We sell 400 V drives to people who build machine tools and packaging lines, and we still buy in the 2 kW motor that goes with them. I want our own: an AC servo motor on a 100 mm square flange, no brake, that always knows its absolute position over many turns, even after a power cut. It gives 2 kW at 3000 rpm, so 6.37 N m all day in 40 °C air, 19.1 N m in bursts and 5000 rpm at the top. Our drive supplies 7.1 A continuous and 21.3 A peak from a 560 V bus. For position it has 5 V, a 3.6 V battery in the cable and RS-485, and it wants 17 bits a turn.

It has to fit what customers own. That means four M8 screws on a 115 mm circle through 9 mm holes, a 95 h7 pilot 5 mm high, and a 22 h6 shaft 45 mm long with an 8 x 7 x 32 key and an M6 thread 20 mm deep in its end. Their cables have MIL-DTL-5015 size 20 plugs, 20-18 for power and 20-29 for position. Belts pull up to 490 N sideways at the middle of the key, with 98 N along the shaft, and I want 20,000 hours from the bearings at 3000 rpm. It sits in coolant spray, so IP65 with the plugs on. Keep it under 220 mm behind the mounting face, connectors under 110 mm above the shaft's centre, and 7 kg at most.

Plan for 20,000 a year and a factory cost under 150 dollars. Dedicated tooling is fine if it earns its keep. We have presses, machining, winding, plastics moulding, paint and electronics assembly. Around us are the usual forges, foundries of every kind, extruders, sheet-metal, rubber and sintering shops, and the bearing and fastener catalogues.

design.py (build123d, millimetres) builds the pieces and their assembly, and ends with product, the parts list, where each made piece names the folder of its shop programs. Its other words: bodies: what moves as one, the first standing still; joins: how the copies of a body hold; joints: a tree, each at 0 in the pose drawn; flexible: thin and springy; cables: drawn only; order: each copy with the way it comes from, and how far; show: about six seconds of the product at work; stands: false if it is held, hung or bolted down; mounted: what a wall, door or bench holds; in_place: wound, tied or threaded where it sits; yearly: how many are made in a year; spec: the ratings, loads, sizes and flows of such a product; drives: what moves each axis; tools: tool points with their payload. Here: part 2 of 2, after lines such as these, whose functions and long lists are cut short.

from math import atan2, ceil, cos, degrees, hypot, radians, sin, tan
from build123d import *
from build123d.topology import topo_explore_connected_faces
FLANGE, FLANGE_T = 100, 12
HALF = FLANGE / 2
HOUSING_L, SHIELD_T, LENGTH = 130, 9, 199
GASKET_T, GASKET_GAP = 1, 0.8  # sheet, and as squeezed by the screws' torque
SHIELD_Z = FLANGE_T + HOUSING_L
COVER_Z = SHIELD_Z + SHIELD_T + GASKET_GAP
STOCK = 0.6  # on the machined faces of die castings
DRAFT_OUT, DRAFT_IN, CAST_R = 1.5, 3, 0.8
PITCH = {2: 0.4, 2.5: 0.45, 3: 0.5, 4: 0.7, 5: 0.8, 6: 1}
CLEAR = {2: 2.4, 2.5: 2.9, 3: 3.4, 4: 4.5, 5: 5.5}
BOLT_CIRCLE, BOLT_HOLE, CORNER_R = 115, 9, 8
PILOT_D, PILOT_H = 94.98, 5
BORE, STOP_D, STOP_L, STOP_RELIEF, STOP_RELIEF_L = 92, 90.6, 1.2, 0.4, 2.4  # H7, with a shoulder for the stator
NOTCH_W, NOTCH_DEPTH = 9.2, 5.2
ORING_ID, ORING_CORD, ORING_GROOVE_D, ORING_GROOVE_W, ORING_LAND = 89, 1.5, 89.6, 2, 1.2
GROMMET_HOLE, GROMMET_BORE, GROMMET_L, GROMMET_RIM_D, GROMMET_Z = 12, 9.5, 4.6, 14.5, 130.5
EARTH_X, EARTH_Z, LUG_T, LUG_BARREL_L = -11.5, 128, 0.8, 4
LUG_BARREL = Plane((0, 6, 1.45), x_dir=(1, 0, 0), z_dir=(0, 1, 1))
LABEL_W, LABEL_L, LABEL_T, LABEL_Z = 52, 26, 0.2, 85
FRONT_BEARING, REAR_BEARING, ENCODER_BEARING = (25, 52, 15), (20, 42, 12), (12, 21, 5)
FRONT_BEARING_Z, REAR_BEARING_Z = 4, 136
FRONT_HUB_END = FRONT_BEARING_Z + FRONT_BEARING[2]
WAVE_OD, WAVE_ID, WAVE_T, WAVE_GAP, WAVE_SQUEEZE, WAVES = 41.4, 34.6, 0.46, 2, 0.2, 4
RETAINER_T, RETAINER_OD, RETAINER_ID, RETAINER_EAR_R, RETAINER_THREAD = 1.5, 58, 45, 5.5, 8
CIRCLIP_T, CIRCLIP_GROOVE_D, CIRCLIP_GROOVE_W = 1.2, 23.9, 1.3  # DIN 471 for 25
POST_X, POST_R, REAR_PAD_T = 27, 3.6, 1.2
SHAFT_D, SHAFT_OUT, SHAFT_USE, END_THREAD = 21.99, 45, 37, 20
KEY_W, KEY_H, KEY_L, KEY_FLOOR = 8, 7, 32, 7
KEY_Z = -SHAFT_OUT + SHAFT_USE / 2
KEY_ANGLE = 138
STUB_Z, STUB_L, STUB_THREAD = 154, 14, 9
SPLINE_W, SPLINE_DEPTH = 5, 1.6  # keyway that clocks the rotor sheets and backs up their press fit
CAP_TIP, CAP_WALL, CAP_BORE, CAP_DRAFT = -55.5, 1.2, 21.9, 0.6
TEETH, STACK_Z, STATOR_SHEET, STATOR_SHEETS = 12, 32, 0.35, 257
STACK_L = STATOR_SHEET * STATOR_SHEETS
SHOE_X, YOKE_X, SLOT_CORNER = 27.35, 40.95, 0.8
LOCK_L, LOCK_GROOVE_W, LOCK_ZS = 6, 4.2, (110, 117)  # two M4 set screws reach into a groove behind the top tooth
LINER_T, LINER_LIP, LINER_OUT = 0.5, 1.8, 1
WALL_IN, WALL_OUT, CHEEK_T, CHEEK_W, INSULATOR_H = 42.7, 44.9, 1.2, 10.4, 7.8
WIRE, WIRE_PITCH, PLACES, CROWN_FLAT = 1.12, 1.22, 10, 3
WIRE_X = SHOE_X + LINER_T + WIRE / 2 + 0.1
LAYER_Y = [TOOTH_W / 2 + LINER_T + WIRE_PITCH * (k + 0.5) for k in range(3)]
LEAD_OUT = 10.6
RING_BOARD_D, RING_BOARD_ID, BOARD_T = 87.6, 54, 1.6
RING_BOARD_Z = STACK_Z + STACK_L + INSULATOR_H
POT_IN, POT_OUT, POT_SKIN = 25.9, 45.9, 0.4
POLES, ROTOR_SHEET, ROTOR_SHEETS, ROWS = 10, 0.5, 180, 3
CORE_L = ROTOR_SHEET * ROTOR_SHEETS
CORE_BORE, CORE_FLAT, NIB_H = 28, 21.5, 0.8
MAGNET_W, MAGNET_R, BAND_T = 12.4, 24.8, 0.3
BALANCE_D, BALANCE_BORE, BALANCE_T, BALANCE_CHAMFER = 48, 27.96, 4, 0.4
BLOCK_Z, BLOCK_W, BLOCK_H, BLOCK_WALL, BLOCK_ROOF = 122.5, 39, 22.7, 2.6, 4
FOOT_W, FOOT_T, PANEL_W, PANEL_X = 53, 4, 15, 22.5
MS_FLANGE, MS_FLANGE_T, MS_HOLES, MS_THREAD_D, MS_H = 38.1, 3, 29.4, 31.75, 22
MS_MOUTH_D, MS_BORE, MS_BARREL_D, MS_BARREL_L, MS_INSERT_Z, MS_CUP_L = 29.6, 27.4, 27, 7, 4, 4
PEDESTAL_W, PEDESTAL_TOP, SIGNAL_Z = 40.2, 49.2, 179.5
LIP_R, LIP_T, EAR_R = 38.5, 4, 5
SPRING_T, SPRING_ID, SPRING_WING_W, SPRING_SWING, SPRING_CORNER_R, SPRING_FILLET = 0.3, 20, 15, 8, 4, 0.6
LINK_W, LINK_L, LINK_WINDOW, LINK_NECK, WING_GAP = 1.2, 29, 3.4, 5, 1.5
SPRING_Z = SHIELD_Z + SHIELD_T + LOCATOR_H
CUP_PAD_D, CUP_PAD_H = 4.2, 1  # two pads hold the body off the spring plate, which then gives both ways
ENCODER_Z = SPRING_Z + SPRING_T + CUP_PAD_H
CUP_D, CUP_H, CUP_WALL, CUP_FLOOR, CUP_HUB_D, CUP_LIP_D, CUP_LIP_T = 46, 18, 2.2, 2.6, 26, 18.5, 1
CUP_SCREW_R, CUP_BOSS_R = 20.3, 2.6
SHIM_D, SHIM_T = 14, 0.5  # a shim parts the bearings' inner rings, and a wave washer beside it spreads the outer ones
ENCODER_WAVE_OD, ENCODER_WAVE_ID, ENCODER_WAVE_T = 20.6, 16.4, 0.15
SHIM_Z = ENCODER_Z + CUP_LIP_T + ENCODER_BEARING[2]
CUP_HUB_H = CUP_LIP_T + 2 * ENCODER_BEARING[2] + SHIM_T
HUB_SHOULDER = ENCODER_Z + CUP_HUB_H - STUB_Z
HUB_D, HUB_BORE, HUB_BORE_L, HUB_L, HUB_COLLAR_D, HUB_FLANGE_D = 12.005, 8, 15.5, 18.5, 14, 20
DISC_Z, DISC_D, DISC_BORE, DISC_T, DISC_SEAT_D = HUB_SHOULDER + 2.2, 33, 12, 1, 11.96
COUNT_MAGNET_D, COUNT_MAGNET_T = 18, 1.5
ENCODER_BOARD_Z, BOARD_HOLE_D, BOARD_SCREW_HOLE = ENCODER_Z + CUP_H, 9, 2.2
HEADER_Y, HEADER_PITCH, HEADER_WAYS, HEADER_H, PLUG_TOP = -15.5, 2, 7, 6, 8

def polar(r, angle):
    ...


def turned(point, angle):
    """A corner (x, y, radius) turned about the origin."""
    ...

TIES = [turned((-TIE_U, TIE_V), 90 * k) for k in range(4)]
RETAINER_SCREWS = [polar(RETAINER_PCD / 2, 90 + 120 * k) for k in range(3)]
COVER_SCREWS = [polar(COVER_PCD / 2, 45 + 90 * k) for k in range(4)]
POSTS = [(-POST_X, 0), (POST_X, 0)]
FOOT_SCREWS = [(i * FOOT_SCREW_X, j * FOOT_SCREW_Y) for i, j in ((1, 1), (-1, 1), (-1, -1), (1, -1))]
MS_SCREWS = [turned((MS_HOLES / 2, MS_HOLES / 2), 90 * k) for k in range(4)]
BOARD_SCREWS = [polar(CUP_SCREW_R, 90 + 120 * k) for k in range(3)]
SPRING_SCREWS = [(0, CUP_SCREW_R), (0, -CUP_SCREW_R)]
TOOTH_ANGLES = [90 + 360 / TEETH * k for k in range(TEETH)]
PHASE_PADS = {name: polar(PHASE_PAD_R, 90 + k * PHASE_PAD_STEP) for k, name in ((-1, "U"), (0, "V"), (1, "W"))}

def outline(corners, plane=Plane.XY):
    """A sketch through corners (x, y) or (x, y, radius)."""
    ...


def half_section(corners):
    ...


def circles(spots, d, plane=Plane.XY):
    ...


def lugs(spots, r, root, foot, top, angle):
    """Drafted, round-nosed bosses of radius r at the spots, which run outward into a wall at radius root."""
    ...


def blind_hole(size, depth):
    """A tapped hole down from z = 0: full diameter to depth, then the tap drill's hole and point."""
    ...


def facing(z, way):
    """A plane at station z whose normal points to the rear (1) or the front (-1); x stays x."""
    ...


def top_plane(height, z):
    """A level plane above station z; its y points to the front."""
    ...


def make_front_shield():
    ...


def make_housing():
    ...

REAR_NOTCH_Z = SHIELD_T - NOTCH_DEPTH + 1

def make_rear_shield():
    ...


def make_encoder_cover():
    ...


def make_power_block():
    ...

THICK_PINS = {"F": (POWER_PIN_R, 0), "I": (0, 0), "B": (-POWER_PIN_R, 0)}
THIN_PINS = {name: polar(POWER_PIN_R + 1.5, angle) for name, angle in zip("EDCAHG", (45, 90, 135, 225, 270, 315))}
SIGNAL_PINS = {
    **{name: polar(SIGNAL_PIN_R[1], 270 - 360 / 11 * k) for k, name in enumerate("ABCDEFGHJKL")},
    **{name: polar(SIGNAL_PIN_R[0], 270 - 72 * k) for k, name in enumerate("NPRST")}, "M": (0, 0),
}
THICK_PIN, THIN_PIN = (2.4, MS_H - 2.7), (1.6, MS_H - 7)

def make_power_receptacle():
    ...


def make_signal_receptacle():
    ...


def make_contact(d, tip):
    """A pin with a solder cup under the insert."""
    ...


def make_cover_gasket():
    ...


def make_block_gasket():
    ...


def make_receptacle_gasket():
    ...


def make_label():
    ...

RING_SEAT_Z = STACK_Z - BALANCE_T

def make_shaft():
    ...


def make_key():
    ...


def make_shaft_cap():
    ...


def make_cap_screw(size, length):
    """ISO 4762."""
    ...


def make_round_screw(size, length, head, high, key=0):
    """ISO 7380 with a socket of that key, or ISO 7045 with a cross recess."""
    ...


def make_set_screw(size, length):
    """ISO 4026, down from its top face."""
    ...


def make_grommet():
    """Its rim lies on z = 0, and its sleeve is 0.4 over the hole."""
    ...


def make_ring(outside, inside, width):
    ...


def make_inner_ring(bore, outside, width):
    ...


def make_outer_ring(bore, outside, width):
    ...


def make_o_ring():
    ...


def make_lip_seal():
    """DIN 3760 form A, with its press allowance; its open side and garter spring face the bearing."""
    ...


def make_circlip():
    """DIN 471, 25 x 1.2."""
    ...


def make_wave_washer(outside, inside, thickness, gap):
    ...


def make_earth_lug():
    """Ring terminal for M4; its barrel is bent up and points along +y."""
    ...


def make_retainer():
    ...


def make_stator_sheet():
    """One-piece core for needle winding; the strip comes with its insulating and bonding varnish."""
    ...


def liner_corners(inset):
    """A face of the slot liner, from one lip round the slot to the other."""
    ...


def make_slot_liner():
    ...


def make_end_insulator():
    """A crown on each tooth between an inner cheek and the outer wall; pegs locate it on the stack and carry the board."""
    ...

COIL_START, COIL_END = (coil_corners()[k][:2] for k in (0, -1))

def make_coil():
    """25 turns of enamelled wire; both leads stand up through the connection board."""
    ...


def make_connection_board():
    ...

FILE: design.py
def make_potting():
    """The resin round both coil heads and through the middle of each slot."""
    wide, head = LAYER_Y[-1] + WIRE_PITCH / 2, INSULATOR_H + POT_SKIN
    over = LINER_OUT + wide - CROWN_FLAT / 2
    insulator = make_end_insulator()
    with BuildPart() as resin:
        for outside, start, end in ((POT_OUT, -head, -LINER_OUT), (WALL_IN + 0.5, STACK_L + LINER_OUT, STACK_L + INSULATOR_H)):
            revolve(half_section([(POT_IN, start), (outside, start), (outside, end), (POT_IN, end)]), Axis.Z)
        with BuildSketch(Plane.XY.offset(-LINER_OUT)):
            with PolarLocations(0, TEETH):
                add(outline(liner_corners(LINER_T + 0.02)))
        extrude(amount=STACK_L + 2 * LINER_OUT)
        with BuildPart(mode=Mode.PRIVATE) as winding:
            with BuildSketch(Plane.YZ.offset(SHOE_X - CHEEK_T / 2)):
                with Locations((0, STACK_L / 2)):
                    RectangleRounded(2 * wide, STACK_L + 2 * over, wide - CROWN_FLAT / 2)
            extrude(amount=WIRE_X + WIRE_PITCH * (PLACES + 0.5) - SHOE_X + CHEEK_T / 2)
            extrude(circles([COIL_START, COIL_END], WIRE_PITCH + 0.1, Plane.XY.offset(STACK_L)), amount=LEAD_OUT)
        with PolarLocations(0, TEETH):
            add(winding.part, mode=Mode.SUBTRACT)
        with Locations(Rot(0, 180, 0), Pos(0, 0, STACK_L)):
            add(insulator, mode=Mode.SUBTRACT)
    return resin.part


# ======== Rotor
def core_corners():
    """Ten flats for the magnets, with a nib between each two."""
    edge, pitch = MAGNET_W / 2 + 0.1, 360 / POLES
    flat = [(CORE_FLAT + NIB_H, -edge, 0.3), (CORE_FLAT, -edge), (CORE_FLAT, edge), (CORE_FLAT + NIB_H, edge, 0.3)]
    return [turned(corner, pitch * k) for k in range(POLES) for corner in flat]


TAB_W, TAB_X = SPLINE_W - 0.2, CORE_BORE / 2 - SPLINE_DEPTH + 0.2


def make_rotor_sheet():
    with BuildPart() as sheet:
        with BuildSketch():
            add(outline(core_corners()))
            Circle(CORE_BORE / 2, mode=Mode.SUBTRACT)
            with Locations((TAB_X + SPLINE_DEPTH, 0)):
                RectangleRounded(2 * SPLINE_DEPTH, TAB_W, 0.3)
        extrude(amount=ROTOR_SHEET)
    return sheet.part


def make_magnet():
    """A bread-loaf section: flat on the core, crowned toward the gap."""
    with BuildPart() as magnet:
        with BuildSketch():
            Circle(MAGNET_R)
            with Locations((CORE_FLAT, 0)):
                Rectangle(MAGNET_W, MAGNET_W, align=(Align.MIN, Align.CENTER), mode=Mode.INTERSECT)
        extrude(amount=CORE_L / ROWS)
    return magnet.part


def make_balance_ring():
    with BuildPart() as ring:
        with BuildSketch():
            Circle(BALANCE_D / 2)
            Circle(BALANCE_BORE / 2, mode=Mode.SUBTRACT)
        extrude(amount=BALANCE_T)
        chamfer(ring.edges().filter_by(GeomType.CIRCLE), BALANCE_CHAMFER)
    return ring.part


# ======== Encoder
CUP_SEAT_R = (ENCODER_BEARING[1] + 0.03) / 2  # room for the retaining compound
CUP_BORE = [(CUP_SEAT_R + 0.3, CUP_HUB_H), (CUP_SEAT_R, CUP_HUB_H - 0.5), (CUP_SEAT_R, CUP_LIP_T), (CUP_LIP_D / 2, CUP_LIP_T)]
CUP_THREAD = 5.2


def cup_casting():
    rim, seat, lip = CUP_H + STOCK, ENCODER_BEARING[1] / 2 - 0.3, CUP_LIP_D / 2 - STOCK
    r, hub = CUP_D / 2, CUP_HUB_D / 2
    with BuildPart() as casting:
        revolve(half_section([
            (lip, 0), (r - 0.4, 0), (r, rim), (r - CUP_WALL + 0.1, rim), (r - CUP_WALL - 0.6, CUP_FLOOR, 1.2), (hub + 0.5, CUP_FLOOR, 1.2),
            (hub, CUP_HUB_H + STOCK), (seat, CUP_HUB_H + STOCK), (seat - 0.55, CUP_LIP_T + STOCK), (lip + 0.2, CUP_LIP_T + STOCK)]), Axis.Z)
        add(lugs(BOARD_SCREWS + SPRING_SCREWS[1:], CUP_BOSS_R, r - 0.8, CUP_FLOOR / 2, rim, DRAFT_OUT))
        extrude(circles(SPRING_SCREWS, CUP_PAD_D, facing(0, -1)), amount=CUP_PAD_H + STOCK, taper=DRAFT_IN)
    return casting.part


def make_encoder_body():
    with BuildPart() as body:
        add(cup_casting())
        split(bisect_by=Plane.XY.offset(-CUP_PAD_H))
        split(bisect_by=Plane.XY.offset(CUP_H), keep=Keep.BOTTOM)
        revolve(half_section([(0, CUP_H), (CUP_HUB_D / 2 + 1, CUP_H), (CUP_HUB_D / 2 + 1, CUP_HUB_H), *CUP_BORE, (CUP_LIP_D / 2, 0), (0, 0)]), Axis.Z, mode=Mode.SUBTRACT)
        with Locations(Plane.XY.offset(CUP_H)), Locations(*BOARD_SCREWS):
            add(blind_hole(2, CUP_THREAD), mode=Mode.SUBTRACT)
        with Locations(facing(-CUP_PAD_H, -1)), Locations(*SPRING_SCREWS):
            add(blind_hole(2, CUP_THREAD), mode=Mode.SUBTRACT)
    return body.part


HUB_PROFILE = [
    (HUB_D / 2 - 0.3, 0), (HUB_D / 2, 0.5), (HUB_D / 2, HUB_SHOULDER), (HUB_COLLAR_D / 2, HUB_SHOULDER), (HUB_COLLAR_D / 2, HUB_SHOULDER + 0.8),
    (HUB_FLANGE_D / 2, HUB_SHOULDER + 0.8), (HUB_FLANGE_D / 2, DISC_Z), (DISC_SEAT_D / 2, DISC_Z), (DISC_SEAT_D / 2, HUB_L - 0.3), (DISC_SEAT_D / 2 - 0.3, HUB_L),
]


def make_encoder_hub():
    with BuildPart() as hub:
        revolve(half_section([
            *HUB_PROFILE, (CLEAR[4] / 2, HUB_L), (CLEAR[4] / 2, HUB_BORE_L), (HUB_BORE / 2, HUB_BORE_L), (HUB_BORE / 2, 0.4), (HUB_BORE / 2 + 0.4, 0)]), Axis.Z)
    return hub.part


WING_R, SPRING_SLOT_W = POST_X + 4.2, CLEAR[3]


def make_spring_plate():
    """Four narrow links hold it stiff against turning, and let it give across and along the axis; the slots let the encoder's zero be set."""
    side = 2 * CUP_SCREW_R + LINK_W
    with BuildPart() as plate:
        with BuildSketch() as blank:
            Circle(WING_R)
            Rectangle(3 * WING_R, SPRING_WING_W + 2, mode=Mode.INTERSECT)
            Rectangle(side + 2 * WING_GAP, side, mode=Mode.SUBTRACT)
            Rectangle(2 * POST_X, LINK_NECK)
            RectangleRounded(side, side, SPRING_CORNER_R)
            with PolarLocations(CUP_SCREW_R - (LINK_W + LINK_WINDOW) / 2, 4):
                SlotOverall(LINK_L, LINK_WINDOW, rotation=90, mode=Mode.SUBTRACT)
            add(circles(SPRING_SCREWS, LINK_NECK))
            fillet([v for v in blank.vertices() if 1 < min(abs(v.X), abs(v.Y)) < LINK_L / 3], SPRING_FILLET)
            Circle(SPRING_ID / 2, mode=Mode.SUBTRACT)
            add(circles(SPRING_SCREWS, CLEAR[2]), mode=Mode.SUBTRACT)
            for angle in (0, 180):
                SlotArc(CenterArc((0, 0), POST_X, angle - SPRING_SWING, 2 * SPRING_SWING, mode=Mode.PRIVATE), SPRING_SLOT_W, mode=Mode.SUBTRACT)
        extrude(amount=SPRING_T)
    return plate.part


HEADER_PINS = [(HEADER_PITCH * (k - (HEADER_WAYS - 1) / 2), HEADER_Y) for k in range(HEADER_WAYS)]


def make_encoder_board():
    with BuildPart() as board:
        with BuildSketch():
            Circle(CUP_D / 2)
            Circle(BOARD_HOLE_D / 2, mode=Mode.SUBTRACT)
            add(circles(BOARD_SCREWS, BOARD_SCREW_HOLE), mode=Mode.SUBTRACT)
            add(circles(HEADER_PINS, 0.75), mode=Mode.SUBTRACT)
        extrude(amount=BOARD_T)
    return board.part


def make_header():
    """JST PH, seven ways, with the key slot in its long wall."""
    long = HEADER_PITCH * (HEADER_WAYS - 1) + 3.9
    with BuildPart() as header:
        with BuildSketch():
            Rectangle(long, 4.5)
        extrude(amount=HEADER_H)
        with BuildSketch(Plane.XY.offset(1.5)):
            Rectangle(long - 1.2, 3.3)
            with Locations((0, -2)):
                Rectangle(long - 5, 2)
        extrude(amount=HEADER_H, mode=Mode.SUBTRACT)
        extrude(circles([(x, 0) for x, _ in HEADER_PINS], 0.6), amount=-BOARD_T - 1)
    return header.part


def make_plug():
    long = HEADER_PITCH * (HEADER_WAYS - 1) + 2.7
    with BuildPart() as plug:
        with BuildSketch():
            Rectangle(long, 3.34)
            with Locations((0, -1.7)):
                Rectangle(long - 4, 1)
        extrude(amount=PLUG_TOP - 1.5)
        extrude(circles([(x, 0) for x, _ in HEADER_PINS], 1.3, Plane.XY.offset(PLUG_TOP - 1.5)), amount=-3, mode=Mode.SUBTRACT)
    return plug.part


# ======== Places in the product: the shaft points to -y, 50 above the floor
MOTOR = Location(Plane((0, 0, HALF), x_dir=(-1, 0, 0), z_dir=(0, 1, 0)))
ROTOR = MOTOR * Rot(0, 0, KEY_ANGLE)
STACK = MOTOR * Pos(0, 0, STACK_Z)
FOOT = MOTOR * Location(top_plane(HALF + GASKET_GAP, BLOCK_Z))
POWER = FOOT * Pos(0, 0, BLOCK_H + GASKET_GAP)
SIGNAL = MOTOR * Location(top_plane(PEDESTAL_TOP + GASKET_GAP, SIGNAL_Z))
EARTH = MOTOR * Location(top_plane(HALF, EARTH_Z)) * Pos(EARTH_X, 0)
HEADER = MOTOR * Pos(0, HEADER_Y, ENCODER_BOARD_Z + BOARD_T)
FORWARD = Rot(180, 0, 0)  # turns a screw's head to the front
UNDER = -(GASKET_T + GASKET_GAP) / 2  # a gasket lies midway in its gap
ORING_Z = ORING_LAND + ORING_GROOVE_W / 2


def station(z, x=0, y=0):
    return MOTOR * Pos(x, y, z)


if __name__ == "__main__":
    stator_sheet, rotor_sheet, liner, insulator, coil = make_stator_sheet(), make_rotor_sheet(), make_slot_liner(), make_end_insulator(), make_coil()
    magnet, balance_ring, o_ring, receptacle_gasket = make_magnet(), make_balance_ring(), make_o_ring(), make_receptacle_gasket()
    thick_pin, thin_pin = make_contact(*THICK_PIN), make_contact(*THIN_PIN)
    small_inner, small_outer = make_inner_ring(*ENCODER_BEARING), make_outer_ring(*ENCODER_BEARING)
    tie_screw, m3_screw, receptacle_screw = make_cap_screw(5, 16), make_cap_screw(3, 10), make_cap_screw(2.5, 8)
    retainer_screw, wing_screw, lock_screw = make_round_screw(4, 8, 7.6, 2.2, key=2.5), make_round_screw(3, 6, 5.6, 2.4), make_set_screw(4, LOCK_L)
    board_screw, spring_screw = make_round_screw(2, 6, 4, 1.6), make_round_screw(2, 4, 4, 1.6)
    encoder_bearings = [ENCODER_Z + CUP_LIP_T, SHIM_Z + SHIM_T]
    assembly = Compound(children=[
        station(FLANGE_T) * make_housing(),  # Housing-1
        MOTOR * make_front_shield(),  # Front shield-1
        station(SHIELD_Z) * make_rear_shield(),  # Rear shield-1
        station(COVER_Z) * make_encoder_cover(),  # Encoder cover-1
        FOOT * make_power_block(),  # Power block-1
        MOTOR * Location(top_plane(HALF, LABEL_Z)) * make_label(),  # Label-1
        *[station(NOTCH_DEPTH, x, y) * FORWARD * tie_screw for x, y in TIES],  # Front screw
        *[station(SHIELD_Z + REAR_NOTCH_Z, x, y) * tie_screw for x, y in TIES],  # Rear screw
        *[station(COVER_Z + LIP_T, x, y) * m3_screw for x, y in COVER_SCREWS],  # Cover screw
        *[FOOT * Pos(x, y, FOOT_T) * m3_screw for x, y in FOOT_SCREWS],  # Block screw
        *[station(z) * o_ring for z in (FLANGE_T + ORING_Z, SHIELD_Z - ORING_Z)],  # O-ring
        station(COVER_Z + UNDER) * make_cover_gasket(),  # Cover gasket-1
        FOOT * Pos(0, 0, UNDER) * make_block_gasket(),  # Block gasket-1
        *[at * Pos(0, 0, UNDER) * receptacle_gasket for at in (POWER, SIGNAL)],  # Receptacle gasket
        POWER * make_power_receptacle(),  # Power receptacle-1
        *[POWER * Pos(spot) * thick_pin for spot in THICK_PINS.values()],  # Phase contact
        *[POWER * Pos(spot) * thin_pin for spot in THIN_PINS.values()],  # Power contact
        SIGNAL * make_signal_receptacle(),  # Signal receptacle-1
        *[SIGNAL * Pos(spot) * thin_pin for spot in SIGNAL_PINS.values()],  # Signal contact
        *[at * Pos(x, y, MS_FLANGE_T) * receptacle_screw for at in (POWER, SIGNAL) for x, y in MS_SCREWS],  # Receptacle screw
        *[MOTOR * Location(top_plane(HALF, z)) * lock_screw for z in LOCK_ZS],  # Stator screw
        MOTOR * Location(top_plane(HALF, GROMMET_Z)) * make_grommet(),  # Grommet-1
        EARTH * make_earth_lug(),  # Earth lug-1
        EARTH * Pos(0, 0, LUG_T) * make_round_screw(4, 6, 8, 3.1),  # Earth screw-1
        *[STACK * Pos(0, 0, STATOR_SHEET * k) * stator_sheet for k in range(STATOR_SHEETS)],  # Stator lamination
        *[STACK * Rot(0, 0, a) * Pos(0, 0, -LINER_OUT) * liner for a in TOOTH_ANGLES],  # Slot liner
        *[STACK * end * insulator for end in (Rot(0, 180, 0), Pos(0, 0, STACK_L))],  # End insulator
        *[STACK * Rot(0, 0, a) * coil for a in TOOTH_ANGLES],  # Coil
        STACK * make_potting(),  # Potting resin-1
        station(RING_BOARD_Z) * make_connection_board(),  # Connection board-1
        ROTOR * make_shaft(),  # Shaft-1
        ROTOR * Pos(KEY_FLOOR, 0, KEY_Z) * Rot(0, 90, 0) * make_key(),  # Key-1
        ROTOR * make_shaft_cap(),  # Shaft cap-1
        *[ROTOR * Pos(0, 0, STACK_Z + ROTOR_SHEET * k) * rotor_sheet for k in range(ROTOR_SHEETS)],  # Rotor lamination
        *[ROTOR * Rot(0, 0, 360 / POLES * k) * Pos(0, 0, STACK_Z + CORE_L / ROWS * row) * magnet for row in range(ROWS) for k in range(POLES)],  # Magnet
        station(STACK_Z) * make_ring(2 * (MAGNET_R + BAND_T), 2 * MAGNET_R, CORE_L),  # Rotor band-1
        *[station(z) * balance_ring for z in (RING_SEAT_Z, STACK_Z + CORE_L)],  # Balance ring
        station(FRONT_BEARING_Z) * make_inner_ring(*FRONT_BEARING),  # Front bearing inner ring-1
        station(FRONT_BEARING_Z) * make_outer_ring(*FRONT_BEARING),  # Front bearing outer ring-1
        station(REAR_BEARING_Z) * make_inner_ring(*REAR_BEARING),  # Rear bearing inner ring-1
        station(REAR_BEARING_Z) * make_outer_ring(*REAR_BEARING),  # Rear bearing outer ring-1
        ROTOR * Pos(0, 0, FRONT_BEARING_Z - CIRCLIP_T) * make_circlip(),  # Circlip-1
        station(FRONT_HUB_END) * make_retainer(),  # Bearing retainer-1
        *[station(FRONT_HUB_END + RETAINER_T, x, y) * retainer_screw for x, y in RETAINER_SCREWS],  # Retainer screw
        station(REAR_BEARING_Z + REAR_BEARING[2] - WAVE_SQUEEZE / 2) * make_wave_washer(WAVE_OD, WAVE_ID, WAVE_T, WAVE_GAP),  # Wave washer-1
        station(-PILOT_H) * make_lip_seal(),  # Oil seal-1
        station(ENCODER_Z) * make_encoder_body(),  # Encoder body-1
        station(STUB_Z) * make_encoder_hub(),  # Encoder hub-1
        *[station(z) * small_inner for z in encoder_bearings],  # Encoder bearing inner ring
        *[station(z) * small_outer for z in encoder_bearings],  # Encoder bearing outer ring
        station(SHIM_Z) * make_ring(SHIM_D, ENCODER_BEARING[0] + 0.1, SHIM_T),  # Encoder shim-1
        station(SHIM_Z - WAVE_SQUEEZE / 2) * make_wave_washer(ENCODER_WAVE_OD, ENCODER_WAVE_ID, ENCODER_WAVE_T, SHIM_T),  # Encoder wave washer-1
        station(STUB_Z + DISC_Z) * make_ring(DISC_D, DISC_BORE, DISC_T),  # Code disc-1
        station(STUB_Z + DISC_Z + DISC_T) * make_ring(COUNT_MAGNET_D, DISC_BORE, COUNT_MAGNET_T),  # Turn counter ring-1
        station(STUB_Z + HUB_L) * make_cap_screw(4, 12),  # Hub screw-1
        station(SPRING_Z) * make_spring_plate(),  # Spring plate-1
        *[station(SPRING_Z, x, y) * FORWARD * spring_screw for x, y in SPRING_SCREWS],  # Plate screw
        *[station(SPRING_Z + SPRING_T, x, y) * wing_screw for x, y in POSTS],  # Wing screw
        station(ENCODER_BOARD_Z) * make_encoder_board(),  # Encoder board-1
        *[station(ENCODER_BOARD_Z + BOARD_T, x, y) * board_screw for x, y in BOARD_SCREWS],  # Board screw
        HEADER * make_header(),  # Encoder socket-1
        HEADER * Pos(0, 0, 1.5) * make_plug(),  # Encoder plug-1
    ])


# ======== The product
FRONT, REAR, UP = [0, -1, 0], [0, 1, 0], [0, 0, 1]


def copies(name, count, first=1):
    return [f"{name}-{k}" for k in range(first, first + count)]


def put(names, way, travel):
    return {"put": [names] if isinstance(names, str) else names, "from": way, "travel": travel}


def toward(place, way):
    return list((place * Pos(way)).position - place.position)


def point(place, at, way):
    return ["frame", list((place * Pos(at)).position), toward(place, way)]


def tapped(size, start, end):
    return {"male": False, "d": size, "pitch": PITCH[size], "from": list(start), "to": list(end)}


def made(folder, material, finish, **more):
    return {"folder": folder, "material": material, "finish": finish, **more}


STATOR_SHEET_NAMES, ROTOR_SHEET_NAMES = copies("Stator lamination", STATOR_SHEETS), copies("Rotor lamination", ROTOR_SHEETS)
MAGNET_NAMES, COIL_NAMES, LINER_NAMES = copies("Magnet", POLES * ROWS), copies("Coil", TEETH), copies("Slot liner", TEETH)
POWER_UNIT = ["Power receptacle-1", *copies("Phase contact", len(THICK_PINS)), *copies("Power contact", len(THIN_PINS))]
SIGNAL_UNIT = ["Signal receptacle-1", *copies("Signal contact", len(SIGNAL_PINS))]
POWER_TYPE, SIGNAL_TYPE = "MS3102A20-18P box receptacle, 9 contacts, 500 V 23 A", "MS3102A20-29P box receptacle, 17 contacts"
CUP_END = -MS_BARREL_L - MS_CUP_L


# The leads lie coiled in the block, so that the receptacle lifts out far enough to be soldered: places and headings from its foot
LEAD_D, LEAD_PITCH, LEAD_IN, LEAD_UP = 1.75, 2.6, (-10, -4.5), (0, 0, 1)
LEAD_LOOPS = {
    "U": [((10.5, -6.5, 9), (5, 4, 1)), ((11, 15, 3), (-7, 3, -1)), ((1, 12, 1.5), (-5, -8, -1)), ((1, 3.5, 3), (6, -9, 5))],
    "V": [((6, -13.5, 7.5), (9, 0, 5)), ((12.5, -9, 10.5), (4, 9, 2)), ((11, 14.5, 6.5), (-8, 2, -6)), ((3.5, 11, 2.5), (-8, -11, -1))],
    "W": [((4, -11.5, 9), (7, 3, 5)), ((10.5, -3.5, 10), (3, 10, -5)), ((9.5, 1.5, 5.5), (-6, 5, -8)), ((2, 2, 1.5), (-4, -1, 0))],
    "earth": [((-12, 8.5, 6), (1, 14, 2)), ((-10, 13, 6), (8, 8, -1)), ((-1.5, 15, 4), (9, -3, -1)), ((5.5, 8.5, 7), (3, -5, 6))],
}
LOOP_R, LOOP_Z, LOOP_RISE, WIRE_SPREAD = 11, 189, 2, 0.55  # one spare turn of the encoder's wires lets the cover come off


def block_lead(start, name, pin, colour):
    loop = [point(FOOT, at, way) for at, way in LEAD_LOOPS[name]]
    return {"d": LEAD_D, "finish": f"{colour} plastic", "through": [*start, *loop, point(POWER, (*pin, CUP_END), LEAD_UP)]}


def phase_lead(phase, side, pin, colour):
    pad = point(MOTOR, (*PHASE_PADS[phase], RING_BOARD_Z + BOARD_T + LEAD_D / 2), (-side / 2, 1, 0.1))
    return block_lead([pad, point(FOOT, (side * LEAD_PITCH, *LEAD_IN), (0, 0.15, 1))], phase, THICK_PINS[pin], colour)


def signal_wire(way, pin, colour):
    x = HEADER_PINS[way][0]
    r = LOOP_R - WIRE_SPREAD * x
    loop = [point(MOTOR, (LOOP_R + polar(r, 180 - a)[0], polar(r, a)[1], LOOP_Z + LOOP_RISE * a / 360), (*polar(1, 90 - a), 0)) for a in range(0, 450, 90)]
    return {"d": 1, "finish": f"{colour} plastic", "through": [
        point(HEADER, (x, 0, PLUG_TOP), LEAD_UP), point(MOTOR, (x, HEADER_Y + 5, LOOP_Z), (0, 1, 0)), *loop,
        point(MOTOR, (WIRE_SPREAD * x, LOOP_R, LOOP_Z + LOOP_RISE), (0, 1, 0)), point(SIGNAL, (*SIGNAL_PINS[pin], CUP_END), LEAD_UP)]}


product = {
    "name": "AC servo motor, 100 mm flange, 2 kW, 400 V, absolute encoder",
    "yearly": 20000,
    "pieces": {
        "Housing": made("housing", "aluminium 6063-T6", "black paint"),
        "Front shield": made("front_shield", "aluminium A380", "aluminium", inside="black paint"),
        "Rear shield": made("rear_shield", "aluminium A380", "black paint"),
        "Encoder cover": made("encoder_cover", "aluminium A380", "black paint"),
        "Power block": made("power_block", "aluminium A380", "black paint"),
        "Label": made("label", "PET", "white plastic"),
        "Cover gasket": made("cover_gasket", "rubber NBR", "black rubber"),
        "Block gasket": made("block_gasket", "rubber NBR", "black rubber"),
        "Receptacle gasket": made("receptacle_gasket", "rubber NBR", "black rubber"),
        "Stator lamination": made("stator_lamination", "electrical steel M270-35A", "steel"),
        "Rotor lamination": made("rotor_lamination", "electrical steel M400-50A", "steel"),
        "Slot liner": made("slot_liner", "PET", "white plastic"),
        "End insulator": made("end_insulator", "PBT-GF30 V0", "black plastic"),
        "Connection board": made("connection_board", "FR4", "green"),
        "Shaft": made("shaft", "steel C45", "steel"),
        "Shaft cap": made("shaft_cap", "LDPE", "#1e9be6 plastic", flexible=True),
        "Balance ring": made("balance_ring", "aluminium 6061-T6", "aluminium"),
        "Bearing retainer": made("bearing_retainer", "steel DC01", "zinc steel"),
        "Encoder body": made("encoder_body", "aluminium A380", "aluminium"),
        "Encoder hub": made("encoder_hub", "stainless steel 303", "stainless steel"),
        "Spring plate": made("spring_plate", "stainless spring steel 301", "stainless steel"),
        "Encoder board": made("encoder_board", "FR4", "green"),
        "Magnet": {"bought": "NdFeB magnet N42SH, bread-loaf 30 x 12.4 x 3.3, nickel plated", "finish": "nickel", "grams": 8.4},
        "Coil": {"bought": "enamelled copper winding wire 1.12 mm, IEC 60317-13 grade 2, 5.4 m off the reel", "finish": "copper", "material": "copper"},
        "Rotor band": {"bought": "aramid roving, wound wet with epoxy", "finish": "#c9a83c plastic", "material": "fabric", "grams": 6},
        "Potting resin": {"bought": "epoxy potting resin, class F", "finish": "clear", "material": "resin"},
        "Front bearing inner ring": {"bought": "BEARING 6205"},
        "Front bearing outer ring": {"bought": "BEARING 6205"},
        "Rear bearing inner ring": {"bought": "BEARING 6004"},
        "Rear bearing outer ring": {"bought": "BEARING 6004"},
        "Encoder bearing inner ring": {"bought": "BEARING 6801"},
        "Encoder bearing outer ring": {"bought": "BEARING 6801"},
        "Circlip": {"bought": "DIN 471 circlip 25 x 1.2", "finish": "blackened steel", "material": "spring steel", "flexible": True},
        "Wave washer": {"bought": "wave spring washer 41.4 x 34.6 x 0.46, four waves, free height 3, 100 N at 2", "finish": "blackened steel", "material": "spring steel", "flexible": True},
        "Encoder wave washer": {"bought": "wave spring washer 20.6 x 16.4 x 0.15, four waves, free height 1.25, 14 N at 0.5", "finish": "blackened steel", "material": "spring steel", "flexible": True},
        "Encoder shim": {"bought": "precision shim ring 12 x 14 x 0.5", "finish": "stainless steel", "material": "stainless steel 304"},
        "Oil seal": {"bought": "DIN 3760 A shaft seal 25 x 40 x 7 NBR", "finish": "black rubber", "material": "rubber NBR", "grams": 8},
        "O-ring": {"bought": f"ORING {ORING_ID}x{ORING_CORD}"},
        "Key": {"bought": "DIN 6885 A parallel key 8 x 7 x 32", "finish": "steel", "material": "steel C45"},
        "Code disc": {"bought": "glass code disc 33 x 12 x 1, chrome tracks, 17 bit", "finish": "clear", "material": "glass", "grams": 2},
        "Turn counter ring": {"bought": "ferrite ring magnet 18 x 12 x 1.5, two poles across its diameter", "finish": "dark grey plastic", "grams": 1},
        "Encoder socket": {"bought": "JST PH socket B7B-PH-K, 7 ways", "finish": "white plastic", "material": "PA6", "grams": 0.4},
        "Encoder plug": {"bought": "JST PH plug PHR-7, keyed, with crimp contacts", "finish": "white plastic", "material": "PA6", "grams": 0.4},
        "Power receptacle": {"bought": POWER_TYPE, "finish": "black paint", "material": "aluminium A380", "grams": 28},
        "Phase contact": {"bought": POWER_TYPE, "finish": "silver", "material": "brass C360"},
        "Power contact": {"bought": POWER_TYPE, "finish": "silver", "material": "brass C360"},
        "Signal receptacle": {"bought": SIGNAL_TYPE, "finish": "black paint", "material": "aluminium A380", "grams": 28},
        "Signal contact": {"bought": SIGNAL_TYPE, "finish": "silver", "material": "brass C360"},
        "Earth lug": {"bought": "ring terminal M4 with locking teeth, 1.5 mm2, tinned", "finish": "tin", "material": "phosphor bronze"},
        "Grommet": {"bought": "flanged cable grommet for a 12 hole, 9.5 bore, silicone", "finish": "black rubber", "material": "silicone"},
        # every screw but the earth's takes medium threadlocker, which no join names
        "Front screw": {"bought": "ISO4762 M5x16", "finish": "blackened steel"},
        "Rear screw": {"bought": "ISO4762 M5x16", "finish": "blackened steel"},
        "Cover screw": {"bought": "ISO4762 M3x10", "finish": "blackened steel"},
        "Block screw": {"bought": "ISO4762 M3x10", "finish": "blackened steel"},
        "Receptacle screw": {"bought": "ISO4762 M2.5x8", "finish": "blackened steel"},
        "Retainer screw": {"bought": "ISO7380 M4x8", "finish": "blackened steel"},
        "Stator screw": {"bought": "ISO4026 M4x6"},
        "Hub screw": {"bought": "ISO4762 M4x12"},
        "Earth screw": {"bought": "ISO7045 M4x6"},
        "Wing screw": {"bought": "ISO7045 M3x6"},
        "Board screw": {"bought": "ISO7045 M2x6"},
        "Plate screw": {"bought": "ISO7045 M2x4"},
    },
    "bodies": {
        "frame": [],
        "rotor": [
            "Shaft-1", "Key-1", "Shaft cap-1", *ROTOR_SHEET_NAMES, *MAGNET_NAMES, "Rotor band-1", *copies("Balance ring", 2), "Front bearing inner ring-1",
            "Rear bearing inner ring-1", "Circlip-1", "Encoder hub-1", *copies("Encoder bearing inner ring", 2), "Encoder shim-1", "Code disc-1", "Turn counter ring-1", "Hub screw-1"],
    },

    "joins": [
        # the sheets' varnish bonds each stack; the hot housing shrinks onto the stator's, but for the sheets in the shoulder's relief
        *[[a, b, "glue"] for names in (STATOR_SHEET_NAMES, ROTOR_SHEET_NAMES) for a, b in zip(names, names[1:])],
        *[[name, "Housing-1", "press"] for name in STATOR_SHEET_NAMES[:-ceil(STOP_RELIEF_L / STATOR_SHEET)]],
        ["End insulator-1", STATOR_SHEET_NAMES[0], "glue"], ["End insulator-2", STATOR_SHEET_NAMES[-1], "glue"],
        *[[name, "Potting resin-1", "glue"] for name in (*LINER_NAMES, *copies("End insulator", 2), "Connection board-1")],
        *[[name, "End insulator-1", "linked"] for name in COIL_NAMES],
        *[[name, "Connection board-1", "solder"] for name in COIL_NAMES],
        *[[name, ROTOR_SHEET_NAMES[ROTOR_SHEETS // ROWS * (k // POLES) + 1], "glue"] for k, name in enumerate(MAGNET_NAMES)],
        *[[name, "Rotor band-1", "glue"] for name in MAGNET_NAMES],
        *[[name, "Shaft-1", "press"] for name in (*ROTOR_SHEET_NAMES, *copies("Balance ring", 2), "Front bearing inner ring-1", "Rear bearing inner ring-1", "Key-1", "Shaft cap-1")],
        ["Oil seal-1", "Front shield-1", "press"], ["Grommet-1", "Housing-1", "press"],
        *[[name, "Encoder hub-1", "press"] for name in copies("Encoder bearing inner ring", 2)],
        # the compound cures with the wave washer's preload on the rings
        *[[name, "Encoder body-1", "glue"] for name in copies("Encoder bearing outer ring", 2)],
        ["Code disc-1", "Encoder hub-1", "glue"], ["Turn counter ring-1", "Code disc-1", "glue"],
        ["Encoder socket-1", "Encoder board-1", "solder"], ["Encoder plug-1", "Encoder socket-1", "press"],
        ["Label-1", "Housing-1", "glue"],
    ],
    "joints": [{"name": "shaft", "type": "hinge", "on": "frame", "moves": "rotor", "at": [0, 0, HALF], "axis": FRONT}],
    # 100 turns a phase in 0.97 mWb a pole give 33.5 mV/rpm and 0.96 N m/A: rated at 7.1 A, peak at 21.3 A; 5000 rpm at the most
    "drives": [{"joint": "shaft", "by": ["Coil-1", "Magnet-1"], "rated": 6.37, "peak": 19.1, "speed": 30000, "brake": False}],
    "tools": [{"on": "Shaft-1", "at": [0, KEY_Z, HALF], "payload_kg": 50}],  # 490 N across the shaft
    # Supply rails, all from the drive in its cabinet, which also holds the fuses, the overload trip and the stop circuit (safe torque off and contactor):
    #   U, V, W: 400 V three-phase, 7.1 A rated, 21.3 A peak; power contacts F, I, B (23 A); 1.3 mm2 ETFE leads, 600 V, to the connection board; four coils a phase, in star
    #   earth: power contact E; green lead to the lug on the housing's bare metal; spigots, threads and screw seats are bare, and earth the other castings
    #   5 V, 0.1 A: signal contacts S and R; brown and blue wires to the encoder board, which makes 3.3 V for sensor and transceiver and 3 V for controller and turn counter
    #   3.6 V battery, 30 uA: signal contacts C and D; red and black wires; keeps the turn counter alive when the 5 V is off, through a diode that bars charging
    #   position data, RS-485: signal contacts A and B; white and pink wires; shield on L
    # There is no brake, fan or stop button on the motor.
    "cables": [
        phase_lead("U", 1, "F", "red"), phase_lead("V", 0, "I", "white"), phase_lead("W", -1, "B", "black"),
        block_lead([point(EARTH * Location(LUG_BARREL), (0, 0, LUG_BARREL_L), LEAD_UP)], "earth", THIN_PINS["E"], "green"),
        *[signal_wire(way, pin, colour) for way, (pin, colour) in enumerate(zip("CDBARSL", ("red", "black", "pink", "white", "blue", "brown", "grey")))],
    ],
    "order": [
        {"group": "stator", "steps": [
            *[put(name, REAR, 2) for name in STATOR_SHEET_NAMES],
            put(LINER_NAMES, REAR, 100), put("End insulator-1", FRONT, 10), put("End insulator-2", REAR, 10),
            *[{"put": [name], "in_place": "wound"} for name in COIL_NAMES],
            put("Connection board-1", REAR, 10), {"put": ["Potting resin-1"], "in_place": "poured"}]},
        {"put": ["Housing-1"]},
        put("@stator", FRONT, 130), put(copies("Stator screw", len(LOCK_ZS)), UP, 10),
        put("Grommet-1", UP, 10),  # the phase leads are threaded through it while the rear is open
        {"group": "rear end", "steps": [{"put": ["Rear shield-1"]}, put("O-ring-2", FRONT, 10), put("Wave washer-1", FRONT, 20)]},
        put("@rear end", REAR, 15), put(copies("Rear screw", 4), REAR, 20),
        {"group": "rotor", "steps": [
            {"group": "core", "steps": [put(name, REAR, 2) for name in ROTOR_SHEET_NAMES]},
            {"put": ["Shaft-1"]}, put("Balance ring-1", REAR, 145), put("@core", REAR, 140), put("Balance ring-2", REAR, 50),
            *[put(name, toward(ROTOR, (*polar(1, 360 / POLES * k), 0)), 10) for k, name in enumerate(MAGNET_NAMES)],
            {"put": ["Rotor band-1"], "in_place": "wound"},
            put(["Rear bearing inner ring-1", "Rear bearing outer ring-1"], REAR, 35),
            put("Bearing retainer-1", FRONT, 70), put(["Front bearing inner ring-1", "Front bearing outer ring-1"], FRONT, 70), put("Circlip-1", FRONT, 55),
            {"group": "front end", "steps": [{"put": ["Front shield-1"]}, put("O-ring-1", REAR, 10)]},
            put("@front end", FRONT, 70), put(copies("Retainer screw", 3), REAR, 30)]},
        put("@rotor", FRONT, 180), put(copies("Front screw", 4), FRONT, 20), put("Oil seal-1", FRONT, 50),
        put("Earth lug-1", UP, 10), put("Earth screw-1", UP, 10), put("Block gasket-1", UP, 15), put("Power block-1", UP, 20), put(copies("Block screw", 4), UP, 30),
        # the four leads are soldered into the lifted receptacle, and coil up as it goes down
        put("Receptacle gasket-1", UP, 5), put(POWER_UNIT, UP, 15), put(copies("Receptacle screw", 4), UP, 30),
        {"group": "encoder", "steps": [
            {"put": ["Encoder hub-1"]},
            put(["Encoder bearing inner ring-2", "Encoder bearing outer ring-2"], FRONT, 15), put("Encoder shim-1", FRONT, 15), put("Encoder wave washer-1", FRONT, 15),
            put(["Encoder bearing inner ring-1", "Encoder bearing outer ring-1"], FRONT, 15),
            put("Code disc-1", REAR, 10), put("Turn counter ring-1", REAR, 10), put("Encoder body-1", FRONT, 25),
            put("Spring plate-1", FRONT, 5), put(copies("Plate screw", 2), FRONT, 10),
            {"group": "board", "steps": [{"put": ["Encoder board-1"]}, put("Encoder socket-1", REAR, 5)]},
            put("@board", REAR, 10), put(copies("Board screw", 3), REAR, 10)]},
        put("@encoder", REAR, 25), put("Hub screw-1", REAR, 20), put(copies("Wing screw", 2), REAR, 30),
        {"group": "cover", "steps": [
            {"put": ["Encoder cover-1"]}, put("Receptacle gasket-2", UP, 5), put(SIGNAL_UNIT, UP, 15), put(copies("Receptacle screw", 4, first=5), UP, 30)]},
        put("Cover gasket-1", REAR, 40), put("Encoder plug-1", REAR, 10), put("@cover", REAR, 45), put(copies("Cover screw", 4), REAR, 55),
        put("Key-1", toward(ROTOR, (1, 0, 0)), 10), put("Label-1", UP, 5), put("Shaft cap-1", FRONT, 45),
    ],
    "show": [
        {"move": {"shaft": 90}, "seconds": 0.8}, {"move": {"shaft": 270}, "seconds": 1},
        {"move": {"shaft": 1440}, "seconds": 2.2, "steady": True}, {"move": {"shaft": 0}, "seconds": 2},
    ],
    "spec": {
        "size": [FLANGE, LENGTH - CAP_TIP, None], "grams": 6200, "volts": 400, "watts": 2000, "ip": 65,
        "mates": [["Front shield-1", f"PCD {BOLT_CIRCLE}"], ["Shaft-1", "M6"]],
        "loads": [
            {"on": "Shaft-1", "newtons": 490, "way": [0, 0, -1], "at": [0, KEY_Z, HALF]},
            {"on": "Shaft-1", "newtons": 98, "way": REAR, "at": [0, -SHAFT_OUT, HALF]},
            {"joint": "shaft", "newton_metres": 19.1},
        ],
    },
    "stands": False,  # it works bolted to a machine by its flange
    "mounted": ["Front shield-1"],
}
